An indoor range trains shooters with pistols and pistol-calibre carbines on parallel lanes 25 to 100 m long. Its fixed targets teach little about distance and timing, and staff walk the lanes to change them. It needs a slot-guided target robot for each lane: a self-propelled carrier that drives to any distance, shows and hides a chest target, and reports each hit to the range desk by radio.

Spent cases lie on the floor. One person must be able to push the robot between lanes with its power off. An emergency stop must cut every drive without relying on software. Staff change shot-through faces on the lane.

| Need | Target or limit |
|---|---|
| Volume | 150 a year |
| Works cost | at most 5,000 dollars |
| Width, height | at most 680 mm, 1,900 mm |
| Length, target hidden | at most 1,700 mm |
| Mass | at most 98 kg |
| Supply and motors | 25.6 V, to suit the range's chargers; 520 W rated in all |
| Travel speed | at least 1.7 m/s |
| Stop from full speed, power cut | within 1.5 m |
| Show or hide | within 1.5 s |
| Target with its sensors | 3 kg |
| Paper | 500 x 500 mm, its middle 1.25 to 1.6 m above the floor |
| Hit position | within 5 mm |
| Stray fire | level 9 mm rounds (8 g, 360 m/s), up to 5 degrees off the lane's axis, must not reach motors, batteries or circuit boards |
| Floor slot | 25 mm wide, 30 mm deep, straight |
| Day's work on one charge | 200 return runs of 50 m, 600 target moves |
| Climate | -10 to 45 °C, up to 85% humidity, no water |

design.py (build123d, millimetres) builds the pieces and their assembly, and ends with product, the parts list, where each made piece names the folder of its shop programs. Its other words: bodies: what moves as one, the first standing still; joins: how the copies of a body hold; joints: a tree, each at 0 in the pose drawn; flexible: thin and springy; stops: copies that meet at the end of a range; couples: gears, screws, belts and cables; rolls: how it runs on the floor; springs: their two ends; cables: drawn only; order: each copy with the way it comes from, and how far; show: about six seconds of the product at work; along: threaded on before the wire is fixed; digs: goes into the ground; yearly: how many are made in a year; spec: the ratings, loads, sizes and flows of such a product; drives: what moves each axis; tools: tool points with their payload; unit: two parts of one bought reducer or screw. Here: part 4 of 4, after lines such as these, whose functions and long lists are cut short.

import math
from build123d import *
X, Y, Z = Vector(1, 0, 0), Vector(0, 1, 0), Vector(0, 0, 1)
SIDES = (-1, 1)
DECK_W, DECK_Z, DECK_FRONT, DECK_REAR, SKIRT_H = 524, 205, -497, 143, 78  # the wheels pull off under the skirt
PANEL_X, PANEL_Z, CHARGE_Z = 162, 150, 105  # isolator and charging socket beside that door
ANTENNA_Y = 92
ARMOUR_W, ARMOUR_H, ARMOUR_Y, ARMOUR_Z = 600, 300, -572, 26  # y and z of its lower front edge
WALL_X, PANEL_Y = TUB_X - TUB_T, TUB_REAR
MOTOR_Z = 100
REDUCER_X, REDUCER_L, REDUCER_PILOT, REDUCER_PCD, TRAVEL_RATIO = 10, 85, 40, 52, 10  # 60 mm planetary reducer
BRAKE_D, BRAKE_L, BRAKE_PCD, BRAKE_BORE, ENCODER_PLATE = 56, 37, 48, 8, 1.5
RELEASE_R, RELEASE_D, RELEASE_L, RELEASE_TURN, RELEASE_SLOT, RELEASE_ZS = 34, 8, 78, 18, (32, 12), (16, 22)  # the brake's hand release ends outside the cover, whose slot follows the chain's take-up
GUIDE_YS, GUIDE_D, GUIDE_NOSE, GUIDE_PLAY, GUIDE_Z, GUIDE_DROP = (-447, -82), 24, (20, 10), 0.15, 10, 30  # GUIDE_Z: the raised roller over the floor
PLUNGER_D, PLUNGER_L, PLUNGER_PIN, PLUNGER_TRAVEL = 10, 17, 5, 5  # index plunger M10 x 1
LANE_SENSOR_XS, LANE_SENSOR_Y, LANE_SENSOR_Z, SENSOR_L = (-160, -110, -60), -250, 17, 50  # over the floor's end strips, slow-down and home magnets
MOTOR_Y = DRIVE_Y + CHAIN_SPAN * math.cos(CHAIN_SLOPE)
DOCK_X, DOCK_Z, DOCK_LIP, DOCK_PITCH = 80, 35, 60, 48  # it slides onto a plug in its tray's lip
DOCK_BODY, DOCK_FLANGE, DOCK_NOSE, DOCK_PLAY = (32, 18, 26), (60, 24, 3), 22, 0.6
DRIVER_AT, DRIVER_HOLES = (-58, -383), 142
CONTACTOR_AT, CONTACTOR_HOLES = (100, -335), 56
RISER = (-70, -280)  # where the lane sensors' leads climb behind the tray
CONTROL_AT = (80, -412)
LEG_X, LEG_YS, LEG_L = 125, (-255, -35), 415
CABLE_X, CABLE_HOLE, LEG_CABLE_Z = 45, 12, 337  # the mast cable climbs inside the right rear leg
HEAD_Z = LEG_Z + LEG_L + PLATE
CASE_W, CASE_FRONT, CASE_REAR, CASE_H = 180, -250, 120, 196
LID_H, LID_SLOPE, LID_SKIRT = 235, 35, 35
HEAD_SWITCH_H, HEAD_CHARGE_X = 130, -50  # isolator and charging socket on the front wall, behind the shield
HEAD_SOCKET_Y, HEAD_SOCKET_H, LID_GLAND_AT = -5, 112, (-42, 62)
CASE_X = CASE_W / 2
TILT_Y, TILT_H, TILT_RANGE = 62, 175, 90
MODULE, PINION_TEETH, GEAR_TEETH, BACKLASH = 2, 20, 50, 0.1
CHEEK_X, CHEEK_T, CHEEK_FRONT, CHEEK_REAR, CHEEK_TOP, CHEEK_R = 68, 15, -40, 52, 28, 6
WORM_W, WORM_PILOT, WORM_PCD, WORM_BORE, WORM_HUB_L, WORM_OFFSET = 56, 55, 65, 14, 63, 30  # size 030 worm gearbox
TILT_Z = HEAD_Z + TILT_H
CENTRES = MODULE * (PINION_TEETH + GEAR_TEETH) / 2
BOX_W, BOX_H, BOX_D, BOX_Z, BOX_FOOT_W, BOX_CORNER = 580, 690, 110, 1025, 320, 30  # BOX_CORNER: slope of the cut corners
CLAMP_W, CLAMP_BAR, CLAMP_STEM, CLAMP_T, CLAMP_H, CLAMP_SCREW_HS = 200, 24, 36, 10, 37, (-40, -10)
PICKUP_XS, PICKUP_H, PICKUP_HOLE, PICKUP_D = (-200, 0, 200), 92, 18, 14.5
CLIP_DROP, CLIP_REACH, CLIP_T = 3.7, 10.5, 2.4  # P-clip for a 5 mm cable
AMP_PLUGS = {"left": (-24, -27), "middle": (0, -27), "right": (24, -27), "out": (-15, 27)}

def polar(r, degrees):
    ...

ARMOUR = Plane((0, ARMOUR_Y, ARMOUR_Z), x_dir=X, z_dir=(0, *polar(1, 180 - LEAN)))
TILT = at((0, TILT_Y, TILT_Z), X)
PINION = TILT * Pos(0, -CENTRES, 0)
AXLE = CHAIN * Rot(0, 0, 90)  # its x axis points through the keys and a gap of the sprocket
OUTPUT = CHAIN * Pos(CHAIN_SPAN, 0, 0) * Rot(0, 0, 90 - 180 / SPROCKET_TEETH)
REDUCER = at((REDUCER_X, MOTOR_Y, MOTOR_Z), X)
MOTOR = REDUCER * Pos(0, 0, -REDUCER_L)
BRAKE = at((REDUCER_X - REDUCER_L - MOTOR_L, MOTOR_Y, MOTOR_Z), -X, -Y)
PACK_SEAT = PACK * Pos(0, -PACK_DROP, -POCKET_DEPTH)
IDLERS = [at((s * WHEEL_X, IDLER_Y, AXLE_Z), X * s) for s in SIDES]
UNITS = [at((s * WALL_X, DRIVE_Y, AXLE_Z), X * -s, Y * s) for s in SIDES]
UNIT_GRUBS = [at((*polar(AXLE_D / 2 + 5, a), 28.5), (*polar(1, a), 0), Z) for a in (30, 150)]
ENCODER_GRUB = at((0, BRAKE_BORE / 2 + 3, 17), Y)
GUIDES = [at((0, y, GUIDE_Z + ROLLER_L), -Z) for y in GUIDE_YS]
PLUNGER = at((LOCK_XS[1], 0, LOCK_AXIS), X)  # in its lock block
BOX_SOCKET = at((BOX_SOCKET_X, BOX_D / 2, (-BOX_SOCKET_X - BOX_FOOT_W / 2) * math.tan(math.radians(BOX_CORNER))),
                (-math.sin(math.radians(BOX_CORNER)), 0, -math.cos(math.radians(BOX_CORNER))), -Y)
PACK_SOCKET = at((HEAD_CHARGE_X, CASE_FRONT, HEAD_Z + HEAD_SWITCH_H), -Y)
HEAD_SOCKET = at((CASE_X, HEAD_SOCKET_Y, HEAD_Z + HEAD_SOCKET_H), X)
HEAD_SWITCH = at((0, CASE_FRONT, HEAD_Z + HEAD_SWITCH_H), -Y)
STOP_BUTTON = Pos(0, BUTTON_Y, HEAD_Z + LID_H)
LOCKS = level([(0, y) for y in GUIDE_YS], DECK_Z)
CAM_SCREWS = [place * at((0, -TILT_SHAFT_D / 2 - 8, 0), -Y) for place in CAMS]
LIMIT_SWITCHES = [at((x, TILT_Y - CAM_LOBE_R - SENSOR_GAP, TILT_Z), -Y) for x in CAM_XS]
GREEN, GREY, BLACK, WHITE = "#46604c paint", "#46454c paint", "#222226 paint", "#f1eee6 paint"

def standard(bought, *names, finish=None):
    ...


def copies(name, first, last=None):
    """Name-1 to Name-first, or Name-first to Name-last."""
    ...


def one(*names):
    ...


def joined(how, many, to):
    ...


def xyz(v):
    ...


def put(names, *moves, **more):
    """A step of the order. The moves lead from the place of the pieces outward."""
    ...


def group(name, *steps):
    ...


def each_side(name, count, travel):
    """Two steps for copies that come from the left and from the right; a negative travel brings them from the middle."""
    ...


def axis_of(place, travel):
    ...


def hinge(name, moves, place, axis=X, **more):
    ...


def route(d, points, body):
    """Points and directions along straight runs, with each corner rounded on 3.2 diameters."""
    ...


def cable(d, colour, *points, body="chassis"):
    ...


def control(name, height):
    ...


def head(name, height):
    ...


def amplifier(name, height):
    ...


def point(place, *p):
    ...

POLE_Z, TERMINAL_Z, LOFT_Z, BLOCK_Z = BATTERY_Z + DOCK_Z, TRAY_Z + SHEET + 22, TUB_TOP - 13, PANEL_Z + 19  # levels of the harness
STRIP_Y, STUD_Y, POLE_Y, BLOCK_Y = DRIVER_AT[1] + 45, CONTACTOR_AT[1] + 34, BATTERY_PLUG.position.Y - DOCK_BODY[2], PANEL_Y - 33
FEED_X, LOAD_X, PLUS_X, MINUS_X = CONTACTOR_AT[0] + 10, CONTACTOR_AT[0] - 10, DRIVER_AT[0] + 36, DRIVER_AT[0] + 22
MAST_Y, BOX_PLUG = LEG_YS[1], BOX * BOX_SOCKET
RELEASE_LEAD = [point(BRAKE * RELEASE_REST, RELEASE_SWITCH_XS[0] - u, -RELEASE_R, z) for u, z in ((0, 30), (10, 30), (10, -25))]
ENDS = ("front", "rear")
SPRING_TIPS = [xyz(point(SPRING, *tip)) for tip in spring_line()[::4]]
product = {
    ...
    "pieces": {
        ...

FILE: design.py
        **standard("ISO7380 M8x25", "Target screw", finish="blackened steel"),
        **standard("ISO4017 M6x25", "Guard bolt", finish="blackened steel"),
        **standard("ISO4017 M6x35", "Base bolt", finish="blackened steel"),
        **standard("ISO4017 M10x25", "Armour bolt"),
        **standard("ISO4017 M10x30", "Flange unit bolt"),
        **standard("ISO4026 M3x3", "Encoder set screw"),
        **standard("ISO4026 M5x8", "Cam set screw"),
        **standard("ISO4026 M6x5", "Flange unit grub screw"),
        **standard("ISO4026 M6x10", "Sprocket set screw"),
        **standard("ISO7045 M3x6", "Board screw"),
        **standard("TAPPING 2.9x13", "Face screw", finish=WHITE),
        **standard("TAPPING 2.9x32", "Top screw", finish=WHITE),
        **standard("ISO7040 M5", "Batten nut"),
        **standard("ISO7040 M6", "Base nut", "Mount nut"),
        **standard("ISO7040 M8", "Gusset nut"),
        **standard("ISO7040 M10", "Armour nut", "Flange unit nut"),
        **standard("ISO7040 M12", "Stud nut"),
        **standard("ISO7089 M6", "Bracket washer"),
        **standard("ISO7089 M12", "Stud washer"),
        **standard("ISO7089 M16", "Shoulder washer"),
        **standard("CLINCH M4", "Cover nut", "Module nut", "Pack nut", "Clip nut", "Battery plug nut"),
        **standard("CLINCH M5", "Lid nut", "Chain guard nut", "Hatch nut", "Door nut", "Lock block nut"),
        **standard("CLINCH M6", "Deck nut", "Floor nut", "Head nut"),
        **standard("STANDOFF M3x12", "Standoff"),
    },
    "bodies": {
        "chassis": one("Tub"),
        "drive axle": (one("Drive axle", "Axle sprocket", "Axle sprocket key", "Sprocket set screw") + copies("Flange unit grub screw", 4)
                       + [c for name in ("Wheel hub", "Drive tyre", "Wheel key", "Shoulder washer", "Wheel washer", "Wheel screw", "Flange unit inner ring") for c in copies(name, 2)]),
        "reducer output": one("Reducer output", "Motor sprocket", "Motor sprocket key") + ["Sprocket set screw-2"],
        "travel rotor": one("Travel rotor", "Reducer input", "Brake disc", "Encoder disc", "Encoder set screw"),
        "left idler": one("Idler centre", "Idler tread"),
        "right idler": ["Idler centre-2", "Idler tread-2"],
        "brake release": one("Brake release"),
        **{end + " guide": [f"{name}-{k}" for name in ("Guide post", "Roller stud", "Knob washer", "Guide knob")] for k, end in enumerate(ENDS, 1)},
        **{end + " lock": [f"Index plunger pin-{k}"] for k, end in enumerate(ENDS, 1)},
        "front roller": ["Guide roller-1"],
        "rear roller": ["Guide roller-2"],
        "pinion": one("Pinion shaft", "Pinion key", "Worm wheel", "Pinion bearing inner ring"),
        "target": (one("Target arm", "Tilt shaft", "Tilt gear", "Gear key", "Wave washer", "Gear circlip", "Stop dog", "Dog shoe", "Target clamp", "Box foot", "Sensor web", "Foot web", "Top batten",
                       "Amplifier board", "Target plug", "Cable clip", "Clip nut", "Clip screw")
                   + [c for name in ("Tilt bearing inner ring", "Limit cam", "Cam set screw", "Clamp screw", "Target screw", "Box pillar", "Pillar screw", "Side batten", "Target face") for c in copies(name, 2)]
                   + [c for name in ("Arm screw", "Batten screw", "Batten washer", "Batten nut", "Top screw") for c in copies(name, 4)]
                   + copies("Face screw", 16) + copies("Sensor grommet", 3) + copies("Shock sensor", 3)
                   + copies("Standoff", 9, 12) + copies("Board screw", 9, 12) + ["Spring pin-2", "Signal socket-2", "Socket nut-4"]),
    },
    "joins": [
        # MIG fillets on steel, TIG on the 2 mm case and the aluminium foot
        *joined("weld", one("Front wall", "Rear wall") + copies("Ledge", 2) + copies("Guide sleeve", 2), "Tub-1"),
        *joined("weld", copies("Rail post", 4), "Deck-1"),
        *[join for k in (1, 2) for join in joined("weld", copies("Rail post", 2 * k - 1, 2 * k) + copies("Rail sleeve", 2 * k - 1, 2 * k), f"Rail-{k}")],
        *[join for k in (1, 2) for join in joined("weld", copies("Leg sleeve", 2 * k - 1, 2 * k), f"Front leg-{k}")],  # all sleeves are dressed flush
        *joined("weld", copies("Armour bracket", 2), "Lower armour-1"),
        *[join for plate in one("Base plate", "Head plate") for join in joined("weld", copies("Front leg", 2) + one("Rear leg", "Cable leg"), plate)],
        *joined("weld", copies("Guard post", 2), "Leg guard-1"), *joined("weld", copies("Guard post", 3, 4), "Leg guard-2"),
        *joined("weld", one("Left gusset", "Right gusset"), "Shield-1"),
        *joined("weld", one("Left case side", "Right case side"), "Case floor-1"),
        *joined("weld", copies("Long rib", 2), "Left case side-1"), *joined("weld", copies("Short rib", 2) + one("Pack pocket"), "Right case side-1"),
        *joined("weld", one("Sensor web", "Foot web"), "Box foot-1"),
        *joined("press", copies("Deck nut", 8) + copies("Floor nut", 8) + copies("Cover nut", 3) + copies("Chain guard nut", 2), "Tub-1"),
        *joined("press", copies("Hatch nut", 8) + copies("Lock block nut", 4), "Deck-1"), *joined("press", copies("Door nut", 4), "Rear wall-1"),
        *joined("press", copies("Module nut", 4) + copies("Standoff", 4), "Electronics tray-1"),
        *joined("press", copies("Head nut", 4) + copies("Standoff", 5, 8) + copies("Lid nut", 3, 4), "Case floor-1"),
        *joined("press", ["Lid nut-1"], "Left case side-1"), *joined("press", ["Lid nut-2", *copies("Pack nut", 4)], "Right case side-1"),
        *joined("press", copies("Standoff", 9, 12) + one("Clip nut"), "Box foot-1"), *joined("press", copies("Battery plug nut", 2), "Battery tray-1"),
        *[[f"Drive tyre-{k}", f"Wheel hub-{k}", "glue"] for k in (1, 2)],
        *[[f"Guide bush-{k + upper}", f"Guide sleeve-{k}", "press"] for k in (1, 2) for upper in (0, 2)],
        ["Spring pin-1", "Left cheek-1", "press"], *joined("press", copies("Stop pin", 2), "Right cheek-1"),
        *joined("press", copies("Tilt bearing inner ring", 2), "Tilt shaft-1"),
        ["Pinion bearing inner ring-1", "Pinion shaft-1", "press"], ["Spring pin-2", "Target arm-1", "press"], ["Stop dog-1", "Tilt gear-1", "press"], ["Dog shoe-1", "Stop dog-1", "press"],
        ["Gear circlip-1", "Tilt shaft-1", "snap"],
        *[[f"Stop sleeve-{k}", f"Stop pin-{k}", "glue"] for k in (1, 2)],
        ["Lid gasket-1", "Case floor-1", "glue"], ["Slot wiper-1", "Head lid-1", "glue"], ["Pack foam-1", "Pack box-1", "glue"], ["Battery pad-1", "Battery door-1", "glue"],
        ["Leg grommet-1", "Cable leg-1", "snap"],
        ["Plate grommet-1", "Base plate-1", "snap"], ["Plate grommet-2", "Head plate-1", "snap"],
        *joined("snap", copies("Sensor grommet", 3), "Sensor web-1"),
        *[[f"Shock sensor-{k}", f"Sensor grommet-{k}", "press"] for k in (1, 2, 3)],
    ],

    "joints": [
        hinge("travel", "drive axle", AXLE),
        hinge("reducer", "reducer output", REDUCER),
        hinge("rotor", "travel rotor", MOTOR),
        hinge("left idler", "left idler", IDLERS[0]),
        hinge("right idler", "right idler", IDLERS[1]),
        hinge("brake release", "brake release", BRAKE, -X, range=[0, RELEASE_TURN], holds_by=one("Brake release", "Brake")),
        *[hinge(end + " lock", end + " lock", place * PLUNGER, type="slide", range=[0, PLUNGER_TRAVEL]) for end, place in zip(ENDS, LOCKS)],
        *[hinge(end + " guide", end + " guide", place, Z, type="slide", range=[-GUIDE_DROP, 0], after={end + " lock": PLUNGER_TRAVEL},
                holds_by=[f"Index plunger pin-{k}", f"Guide post-{k}"]) for k, (end, place) in enumerate(zip(ENDS, GUIDES), 1)],
        *[{**hinge(end + " roller", end + " roller", place, Z), "on": end + " guide"} for end, place in zip(ENDS, GUIDES)],
        hinge("tilt", "target", TILT, -X, range=[0, TILT_RANGE]),
        hinge("pinion", "pinion", PINION, -X),
    ],
    "stops": [*[{"joint": end + " guide", "at": height, "between": [f"{name}-{k}", f"Lock block-{k}"]}
                for k, end in enumerate(ENDS, 1) for height, name in ((-GUIDE_DROP, "Knob washer"), (0, "Guide post"))],
              *[{"joint": "tilt", "at": angle, "between": ["Dog shoe-1", f"Stop sleeve-{k}"]} for k, angle in enumerate((0, TILT_RANGE), 1)]],
    "couples": [
        {"follows": "reducer", "drive": "travel", "between": one("Motor sprocket", "Axle sprocket"), "belt": "Chain-1"},
        {"follows": "rotor", "drive": "reducer", "ratio": TRAVEL_RATIO, "between": one("Reducer input", "Reducer output"), "unit": True},
        {"follows": "pinion", "drive": "tilt", "ratio": -GEAR_TEETH / PINION_TEETH, "between": one("Pinion shaft", "Tilt gear")},
    ],
    "drives": [
        # 1.27 N m x 10 x 0.91; 300 rpm is 1.96 m/s. The front tyres pass 12.4 N m as they unload, so the driver's current is limited to 12 N m and the brake gives 11.
        {"joint": "travel", "by": one("Travel motor", "Travel rotor"), "rated": 11.5, "peak": 12, "speed": 1800, "brake": True},
        # 10.5 N m x 2.5 x 0.95, and 40 at the 12 A where the board's comparators chop; the worm holds the target without power
        {"joint": "tilt", "by": one("Tilt gearmotor", "Worm wheel"), "rated": 24.9, "peak": 40, "speed": 144, "brake": False},
    ],
    "tools": [{"on": "Target clamp-1", "at": [0, 0, BOX_Z + CLAMP_H], "payload_kg": 3}],
    "rolls": {"along": [0, 1, 0], "wheels": [["travel", "Drive tyre-1"], ["travel", "Drive tyre-2"], ["left idler", "Idler tread-1"], ["right idler", "Idler tread-2"]], "driven_by": "travel"},
    "digs": copies("Guide post", 2) + copies("Roller stud", 2) + copies("Guide roller", 2),  # they run in the slot, below the floor
    "springs": [{"copy": "Torsion spring-1", "from": ["chassis", SPRING_TIPS[0]], "to": ["target", SPRING_TIPS[1]]}],
    # Chassis rail, 25.6 V 40 A: battery (40 A fuse inside) > battery plug > isolator > contactor > servo driver > motor phases, all in 6 mm2; the encoder returns to the driver.
    #   Each charging socket leads to its battery's own charging pins, whose diode keeps the socket dead.
    # Control rail, 25.6 V 2 A: isolator > control board (2 A fuse; 3.3 V 0.3 A for its logic and radio). The board commands the driver by RS-485,
    #   switches the brake (0.38 A) and the contactor coil (0.12 A), and reads the slow-down and home sensors.
    # Chassis stop loop, 0.5 A: control board > mast cable > one contact of the stop button > mast cable > release switch > end switch > brake and contactor coil.
    #   Open, the travel drive loses power and the brake falls in. A magnet strip along the last 2 m at each end of the lane opens it without the controller.
    #   The release switch is closed only while the brake's lever is at rest, so the robot can't drive with its brake released by hand.
    # Head stop loop, 30 mA: the button's other contact feeds the gates of the head's bridge. Open, all four transistors are off.
    # Head rail, 25.6 V, 7 A and 12 A peak: red pack (15 A fuse) > the head's isolator > head board (H-bridge, gate driver, a shunt and comparator in each leg) > tilt motor.
    #   The comparators hold 12 A when starting, stalled or braking. The board reads both limit switches and times the shots.
    # Scoring rail, 3.3 V 20 mA: head board > target cable > amplifier board, which takes the three shock sensors.
    "cables": [
        cable(6, "red", (DOCK_X + 8, POLE_Y, POLE_Z), (DOCK_X + 8, POLE_Y - 25, POLE_Z), (PANEL_X + 7, POLE_Y - 25, POLE_Z), (PANEL_X + 7, POLE_Y - 25, LOFT_Z), (PANEL_X + 7, BLOCK_Y, LOFT_Z),
              (PANEL_X + 7, BLOCK_Y, BLOCK_Z)),
        cable(6, "red", (PANEL_X - 7, BLOCK_Y, BLOCK_Z), (PANEL_X - 7, BLOCK_Y, LOFT_Z), (PANEL_X - 7, -140, LOFT_Z), (FEED_X, STUD_Y + 45, TERMINAL_Z + 16), (FEED_X, STUD_Y + 15, TERMINAL_Z),
              (FEED_X, STUD_Y, TERMINAL_Z)),
        cable(6, "red", (LOAD_X, STUD_Y, TERMINAL_Z), (LOAD_X, STUD_Y + 23, TERMINAL_Z), (PLUS_X, STUD_Y + 23, TERMINAL_Z), (PLUS_X, STRIP_Y, TERMINAL_Z)),
        cable(6, "black", (DOCK_X - 8, POLE_Y, POLE_Z), (DOCK_X - 8, POLE_Y - 25, POLE_Z), (DOCK_X - 8, POLE_Y - 25, TERMINAL_Z), (MINUS_X, STUD_Y + 50, TERMINAL_Z), (MINUS_X, STRIP_Y, TERMINAL_Z)),
        cable(7, "orange", point(MOTOR, 0, 36, -30), point(MOTOR, 0, TERMINAL_Z - MOTOR_Z, -30), (point(MOTOR, 0, 0, -30).X, STRIP_Y, TERMINAL_Z)),
        cable(4.5, "green", point(BRAKE, 0, 20, 48), point(BRAKE, 0, 43, 48), point(BRAKE, 0, 43, -50), (DRIVER_AT[0] - 56, MOTOR_Y - 45, TERMINAL_Z), (DRIVER_AT[0] - 56, STRIP_Y, TERMINAL_Z)),
        cable(3, "black", point(BRAKE, *polar(BRAKE_D / 2 + 1.6, 60), 32), point(BRAKE, *polar(43, 60), 18), point(BRAKE, *polar(43, 60), -25), (-150, MOTOR_Y - 20, LOFT_Z),
              (-150, STUD_Y, LOFT_Z), *control("brake", LOFT_Z)),
        cable(3, "red", (FEED_X, STUD_Y - 5, TERMINAL_Z + 7), (FEED_X, STUD_Y - 5, LOFT_Z - 3), *control("supply", LOFT_Z - 3)),
        cable(3, "black", (DRIVER_AT[0] + 26, STRIP_Y - 5, TERMINAL_Z + 8), (DRIVER_AT[0] + 26, STRIP_Y - 5, LOFT_Z + 5), *control("supply", LOFT_Z + 5)),
        cable(3, "black", (CONTACTOR_AT[0], CONTACTOR_AT[1] - 29, TERMINAL_Z + 10), (CONTACTOR_AT[0], CONTACTOR_AT[1] - 29, LOFT_Z - 6), *control("coil", LOFT_Z - 6)),
        cable(4, "grey", (DRIVER_AT[0] + 54, STRIP_Y - 5, TERMINAL_Z + 8), (DRIVER_AT[0] + 54, STRIP_Y - 5, LOFT_Z - 4), *control("drive", LOFT_Z - 4)),
        cable(5, "black", (PANEL_X, PANEL_Y - 15, CHARGE_Z), (PANEL_X, POLE_Y + 8, CHARGE_Z), (DOCK_X, POLE_Y + 8, CHARGE_Z), (DOCK_X, POLE_Y + 8, POLE_Z + DOCK_BODY[1] / 2)),
        cable(3, "black", (0, ANTENNA_Y, DECK_Z - 9), (0, ANTENNA_Y, LOFT_Z - 10), (0, -60, LOFT_Z - 10), (CONTROL_AT[0] + 40, -90, LOFT_Z + 7), *control("antenna", LOFT_Z + 7)),
        *[cable(4, "grey", (x, LANE_SENSOR_Y, LANE_SENSOR_Z + SENSOR_L), (x, LANE_SENSOR_Y, 100), (RISER[0] + u, RISER[1], 100), (RISER[0] + u, RISER[1], LOFT_Z - 10), *control(name, LOFT_Z - 10))
          for x, name, u in zip(LANE_SENSOR_XS, ("end", "slow", "home"), (-5, 0, 5))],
        cable(5, "black", *control("mast", LOFT_Z - 5)[::-1], (CONTROL_AT[0], -150, LOFT_Z - 5), (CABLE_X, -90, LOFT_Z - 10), (CABLE_X, MAST_Y, LOFT_Z - 10), (CABLE_X, MAST_Y, LEG_CABLE_Z - 16),
              (CABLE_X + 15, MAST_Y, LEG_CABLE_Z - 1.2), (LEG_X + 2, MAST_Y, LEG_CABLE_Z - 1.2), (LEG_X + 2, MAST_Y, HEAD_Z + 15), point(HEAD_SOCKET, 0, -50, 30), point(HEAD_SOCKET, 0, -26, 30)),
        cable(5, "black", point(HEAD_SOCKET, 0, 0, -14), point(HEAD_SOCKET, 0, 0, -55), *head("mast", HEAD_SOCKET_H + 15)),
        cable(4, "yellow", point(STOP_BUTTON, 0, 0, -46), point(STOP_BUTTON, 0, 0, -80), *head("stop", HEAD_SOCKET_H)),
        cable(4, "black", point(PACK_SEAT, 0, -2.5, -8), point(PACK_SEAT, 0, -2.5, -24), *head("pack", 70)),
        cable(4, "red", point(PACK_SEAT, 2.5, 1.5, -8), point(PACK_SEAT, 2.5, 1.5, -25), point(HEAD_SWITCH, 7, 10, -100), point(HEAD_SWITCH, 7, 10, -46)),
        cable(4, "red", point(HEAD_SWITCH, -7, -10, -46), point(HEAD_SWITCH, -7, -10, -72), *head("pack", 70)),
        cable(4, "red", point(PACK_SOCKET, 0, 0, -14), point(PACK_SOCKET, 0, 0, -60), point(PACK_SEAT, -2.5, 1.5, -75), point(PACK_SEAT, -2.5, 1.5, -8)),
        cable(6, "black", point(PINION, -180, -WORM_OFFSET, WORM_W / 2 - CHEEK_X), *head("motor", TILT_H - CENTRES - WORM_OFFSET)),
        *[cable(4, "grey", point(place, 0, 0, SENSOR_L), point(place, 0, 0, SENSOR_L + 30), *head(name, HEAD_SWITCH_H - 45)) for place, name in zip(LIMIT_SWITCHES, ("up", "down"))],
        {"d": 5, "finish": "black rubber",
         "through": route(5, [*head("target", CASE_H - 25)[::-1], (LID_GLAND_AT[0], -60, TILT_Z + 33), (*LID_GLAND_AT, TILT_Z + 33), (*LID_GLAND_AT, HEAD_Z + LID_H + 22)], "chassis")
         + [["chassis", [LID_GLAND_AT[0], CASE_REAR, HEAD_Z + LID_H + 35], xyz(Y)], ["target", [-CASE_X, BOX_D, BOX_Z - CLIP_DROP], xyz(-Y)]]
         + route(5, [(-CASE_X, BOX_D - 20, BOX_Z - CLIP_DROP), (-CASE_X, BOX_D / 2, BOX_Z - CLIP_DROP), point(BOX_PLUG, 0, -69, 30), point(BOX_PLUG, 0, -26, 30)], "target")},
        cable(5, "black", point(BOX_PLUG, 0, 0, -13.5), point(BOX_PLUG, 0, 0, -40), *amplifier("out", 80), body="target"),
        *[cable(3, "grey", (x, BOX_D / 2 + AMP_PLUGS[name][1], BOX_Z + PICKUP_H - PICKUP_D / 2), *([(x, BOX_D / 2 + AMP_PLUGS[name][1], BOX_Z + 68)] if x else []),
                *amplifier(name, 60)[not x:], body="target") for x, name in zip(PICKUP_XS, ("left", "middle", "right"))],
        cable(3, "yellow", *RELEASE_LEAD, point(BRAKE, -38, -15, -25), point(BRAKE, -38, LOFT_Z - MOTOR_Z, -25), *control("release", LOFT_Z)),
    ],
    "order": [
        # tub
        put("Tub-1", Z * 10),
        put(one("Front wall", "Rear wall"), Z * 200),
        put(copies("Ledge", 2), Z * 130), put(copies("Guide sleeve", 2), Z * 190),
        put(copies("Deck nut", 8) + copies("Floor nut", 8) + copies("Chain guard nut", 2), -Z * 12),
        put(copies("Cover nut", 3), X * 20), put(copies("Door nut", 4), -Y * 20),
        put(copies("Guide bush", 2), -Z * 30), put(copies("Guide bush", 3, 4), Z * 160),
        group("battery tray", put("Battery tray-1", Z * 10), put(copies("Battery plug nut", 2), -Y * 10), put("Battery plug-1", Y * 35), put(copies("Battery plug screw", 2), Y * 30)),
        put("@battery tray", Z * 200),
        put(copies("Outrigger", 2), Y * 30), put(copies("Outrigger screw", 4), -Y * 30), put(copies("Buffer", 2), Y * 35),
        *each_side("Stub axle", 2, 30), *each_side("Stud washer", 2, -30), *each_side("Stud nut", 2, -30),
        put(one("End switch") + copies("Lane sensor", 2), Z * 30), put(copies("Lane sensor nut", 3), Z * 45), put(copies("Lane sensor nut", 4, 6), -Z * 20),
        put(copies("Rubber mount", 4), Z * 100), put(copies("Mount nut", 2), -Z * 20, X * 50, Z * 150), put(copies("Mount nut", 3, 4), -Z * 20, -X * 50, Z * 150),
        # axle and wheels
        *[put([f"Flange unit {name}-{k}" for name in ("housing", "outer ring", "inner ring")], X * way, Z * 200) for k, way in ((1, 45), (2, -45))],
        *each_side("Flange unit bolt", 4, 40), *each_side("Flange unit nut", 4, -25),
        put("Axle sprocket-1", Z * 200),
        put("Drive axle-1", X * 520),
        *[put(f"Flange unit grub screw-{k}", axis_of(place, 15)) for k, place in enumerate([unit_place * grub for unit_place in UNITS for grub in UNIT_GRUBS], 1)],
        put("Axle sprocket key-1", Plane(AXLE).x_dir * 40, aside={"Axle sprocket-1": [40, 0, 0]}),
        put("Sprocket set screw-1", Plane(AXLE).y_dir * 15),
        *each_side("Shoulder washer", 2, 50), put(copies("Wheel key", 2), Plane(AXLE).x_dir * 20),
        *[group(f"wheel {k}", put(f"Wheel hub-{k}", Z * 10), put(f"Drive tyre-{k}", X * 50 * s)) for k, s in zip((1, 2), SIDES)],
        put("@wheel 1", -X * 60), put("@wheel 2", X * 60),
        *[put([f"Idler {name}-{k}" for name in ("centre", "tread", "bearings")], X * 60 * s) for k, s in zip((1, 2), SIDES)],
        *[put([f"{name}-{k}", f"{name}-{k + 2}"], X * 25 * s) for name in ("Wheel washer", "Wheel screw") for k, s in zip((1, 2), SIDES)],
        # travel drive
        group("travel drive",
              put(one("Reducer", "Reducer input", "Reducer output"), Z * 10),
              put(one("Travel motor", "Travel rotor"), -X * 40), put(copies("Motor screw", 4), X * 25),
              put(one("Brake", "Brake disc", "Brake release"), -X * 65), put(one("Encoder", "Encoder disc"), -X * 30), put(copies("Brake screw", 3), -X * 55),
              put("Encoder set screw-1", axis_of(BRAKE * ENCODER_GRUB, 20)),
              put("Motor bracket-1", X * 130), put(copies("Reducer screw", 4), X * 45),
              put("Motor sprocket key-1", Plane(OUTPUT).x_dir * 15), put("Motor sprocket-1", X * 35), put("Sprocket set screw-2", Plane(OUTPUT).y_dir * 20)),
        put("@travel drive", X * 115, Z * 200),
        put(copies("Bracket washer", 4), Z * 200), put(copies("Bracket screw", 4), Z * 200),
        put("Chain-1", in_place="opened"),
        put("Chain guard-1", X * 45, Z * 200), put(copies("Chain guard screw", 2), Z * 200),
        put("Brake cover-1", -X * 85), put(copies("Cover screw", 3), -X * 70),
        # supply and controls
        put("Isolator-1", Y * 25), put("Charging socket-1", -Y * 25),
        put("Socket nut-1", Y * 15), put("Isolator contacts-1", -Y * 15), put("Socket cap-1", Y * 15),
        put(copies("Battery strap", 2), Z * 200), put(copies("Strap screw", 4), Z * 200),
        group("electronics",
              put("Electronics tray-1", Z * 10), put(copies("Module nut", 4), -Z * 10), put(copies("Standoff", 4), -Z * 20),
              put(one("Servo driver", "Contactor", "Control board"), Z * 40), put(copies("Module screw", 4) + copies("Board screw", 4), Z * 50)),
        put("@electronics", Z * 90), put(copies("Mount nut", 5, 8), Z * 80),
        # lower armour and deck
        group("armour", put("Lower armour-1", Z * 10), put(copies("Armour bracket", 2), Y * 40), *each_side("Brush", 2, 20), *each_side("Brush screw", 4, -30)),
        put("@armour", -Y * 150), *each_side("Armour bolt", 4, 40), *each_side("Armour nut", 4, -25),
        *[group(f"rail {k}", put(f"Rail-{k}", Z * 10), put(copies("Rail sleeve", 2 * k - 1, 2 * k), Z * 30)) for k in (1, 2)],
        group("deck", put("Deck-1", Z * 10), put(copies("Rail post", 4), Z * 30), put("@rail 1", Z * 30), put("@rail 2", Z * 30), put(copies("Hatch nut", 8) + copies("Lock block nut", 4), -Z * 12),
              put(one("Cable gland", "Antenna"), Z * 20), put(["Gland nut-1", "Gland nut-3"], -Z * 20)),
        put("@deck", ARMOUR.y_dir * 230), put(copies("Deck screw", 8), Z * 30),
        *[group(f"guide {k}", put(f"Guide post-{k}", Z * 10), put([f"Roller stud-{k}", f"Guide roller-{k}"], -Z * 30), put(f"Lock block-{k}", Z * 70),
                put([f"Index plunger body-{k}", f"Index plunger pin-{k}"], X * 30), put(f"Knob washer-{k}", Z * 10), put(f"Guide knob-{k}", Z * 25)) for k in (1, 2)],
        put("@guide 1", Z * 320), put("@guide 2", Z * 320), put(copies("Lock block screw", 4), Z * 45),
        # stand
        *[group(f"leg {k}", put(f"Front leg-{k}", Z * 10), put(copies("Leg sleeve", 2 * k - 1, 2 * k), Y * 30)) for k in (1, 2)],
        group("stand", put("Base plate-1", Z * 10), put("@leg 1", Z * 30), put("@leg 2", Z * 30), put(one("Rear leg", "Cable leg"), Z * 30), put("Head plate-1", Z * 30),
              put("Leg grommet-1", -X * 20), put("Plate grommet-1", Z * 20), put("Plate grommet-2", Z * 20)),
        put("@stand", Z * 60), put(copies("Base bolt", 4), Z * 45), put(copies("Base nut", 4), -Z * 15),
        *[group(f"guard {k}", put(f"Leg guard-{k}", Z * 10), put(copies("Guard post", 2 * k - 1, 2 * k), Y * 30), put(copies("Guard cushion", 2 * k - 1, 2 * k), Y * 30)) for k in (1, 2)],
        put("@guard 1", -Y * 40), put("@guard 2", -Y * 40), put(copies("Guard bolt", 4), Y * 45),
        # head, on the bench
        group("tilt shaft",
              put("Tilt shaft-1", Z * 10), put("Gear key-1", Y * 20), put("Target arm-1", X * 100), put("Spring pin-2", -X * 50), put("Tilt gear-1", X * 90), put("Stop dog-1", X * 60),
              put(copies("Arm screw", 4), -X * 90), put("Dog shoe-1", X * 50), put("Wave washer-1", X * 60), put("Gear circlip-1", X * 60),
              put("Limit cam-1", X * 60), put("Limit cam-2", X * 40), *[put(f"Cam set screw-{k}", axis_of(place, 15)) for k, place in enumerate(CAM_SCREWS, 1)], put("Torsion spring-1", -X * 70),
              *[put([f"Tilt bearing outer ring-{k}", f"Tilt bearing inner ring-{k}"], X * 20 * s) for k, s in zip((1, 2), SIDES)]),
        group("pinion", put("Pinion shaft-1", Z * 10), put("Pinion key-1", Y * 15), put(one("Pinion bearing outer ring", "Pinion bearing inner ring"), X * 20)),
        group("right cheek", put("Right cheek-1", Z * 10), put(copies("Stop pin", 2), -X * 25), put(copies("Stop sleeve", 2), -X * 30)),
        group("limit switches", put("Sensor plate-1", Z * 10), put(copies("Limit switch", 2), -Y * 30), put(copies("Limit switch nut", 2), -Y * 45), put(copies("Limit switch nut", 3, 4), Y * 20)),
        group("tilt drive",
              put("Left cheek-1", Z * 10), put("Spring pin-1", X * 25),
              put(one("Tilt gearmotor", "Worm wheel"), X * 30), put(copies("Gearmotor screw", 4), -X * 35),
              put("@tilt shaft", X * 90), put("@pinion", X * 160), put(copies("Tie rod", 2), X * 30), put("@right cheek", X * 60), *each_side("Tie screw", 4, 40),
              put("@limit switches", -Y * 30), put(copies("Sensor plate screw", 2), -Y * 25)),
        group("lid", put("Head lid-1", Z * 10), put("Cable gland-2", Z * 20), put("Gland nut-2", -Z * 20), put("Stop button-1", Z * 25), put("Stop contacts-1", -Z * 25)),
        group("right side", put("Right case side-1", Z * 10), put("Pack pocket-1", -X * 20)),
        group("head",
              put("Case floor-1", Z * 10), put("Left case side-1", -X * 20), put("@right side", X * 50), put(copies("Long rib", 2), -X * 20), put(copies("Short rib", 2), X * 20),
              put(copies("Head nut", 4), Z * 20), put(copies("Standoff", 5, 8), -Z * 20),
              *each_side("Lid nut", 2, 20), put(copies("Lid nut", 3, 4), Y * 20), put(copies("Pack nut", 4), -X * 20),
              put("Head board-1", Z * 200), put(copies("Board screw", 5, 8), Z * 200),
              put("Signal socket-1", -X * 20, Z * 110), put("Socket nut-2", X * 15), put("Isolator-2", -Y * 25), put("Isolator contacts-2", Y * 15, Z * 100),
              put("Charging socket-2", Y * 20, Z * 100), put("Socket nut-3", -Y * 15), put("Socket cap-2", -Y * 15),
              put("@tilt drive", Z * 220), put(copies("Cheek screw", 2), -Z * 25),
              put("Lid gasket-1", in_place="wound"), put("@lid", Z * 180), *each_side("Lid screw", 2, 20), put(copies("Lid screw", 3, 4), Y * 20), put("Slot wiper-1", -Y * 110)),
        put("@head", Z * 60), put(copies("Head screw", 4) + copies("Drive screw", 4), -Z * 25), put("Mast plug-1", X * 20),
        group("shield", put("Shield-1", Z * 10), put(one("Left gusset", "Right gusset"), Y * 40)),
        put("@shield", Z * 260), put(copies("Gusset screw", 4), Z * 30), put(copies("Gusset nut", 4), -Z * 25),
        group("pack", put("Pack box-1", Z * 10), put("Pack foam-1", -X * 60), put("Head pack-1", -X * 60)),
        put("@pack", X * 60), put(copies("Pack screw", 4), X * 70),
        # target box
        group("target box",
              put("Box foot-1", Z * 10), put("Sensor web-1", -Y * 20), put("Foot web-1", Y * 20), put(copies("Standoff", 9, 12), -Z * 20), put("Clip nut-1", Z * 130),
              put("Amplifier board-1", Z * 130), put(copies("Board screw", 9, 12), Z * 130),
              put("Signal socket-2", axis_of(BOX_SOCKET, -25)), put("Socket nut-4", axis_of(BOX_SOCKET, 15)),
              put(copies("Box pillar", 2), Z * 110), put(copies("Sensor grommet", 3), -Y * 15), put(copies("Shock sensor", 3), -Y * 60),
              put(copies("Side batten", 2), Z * 60), *each_side("Batten screw", 4, 30), *each_side("Batten washer", 4, -15), *each_side("Batten nut", 4, -15),
              put("Top batten-1", Z * 20), put(copies("Top screw", 4), Z * 40),
              put("Target face-1", Z * 20, -Y * 20), put("Target face-2", Z * 20, Y * 20), put(copies("Face screw", 8), -Y * 20), put(copies("Face screw", 9, 16) + copies("Pillar screw", 2), Y * 25)),
        put("Target clamp-1", -Y * 20), put(copies("Clamp screw", 2), -Y * 30),
        put("@target box", Y * 130), put(copies("Target screw", 2), -Y * 30), put("Target plug-1", axis_of(BOX_SOCKET, 20)), put("Cable clip-1", -Z * 20), put("Clip screw-1", -Z * 20),
        # what is opened for service closes last, on the standing robot
        put("Battery-1", Y * 250),
        group("door", put("Battery door-1", Z * 10), put("Battery pad-1", -Y * 20)),
        put("@door", Y * 70), put(copies("Door screw", 4), Y * 60),
        put("Hatch-1", Z * 5, Y * 60, X * 450), put("Hatch-2", Z * 5, -Y * 60, X * 450), put(copies("Hatch screw", 8), Z * 20),
    ],
    "show": [
        {"move": {"tilt": TILT_RANGE}, "seconds": 1},
        {"move": {"travel": -540}, "seconds": 1.5},
        {"move": {"tilt": 0}, "seconds": 1},
        {"move": {"tilt": TILT_RANGE}, "seconds": 1},
        {"move": {"travel": 0}, "seconds": 1.5},
        {"move": {"tilt": 0}, "seconds": 1},
    ],
    "spec": {"size": [ARMOUR_W, None, BOX_Z + BOX_H], "grams": 98000, "volts": 25.6, "watts": 520},
}
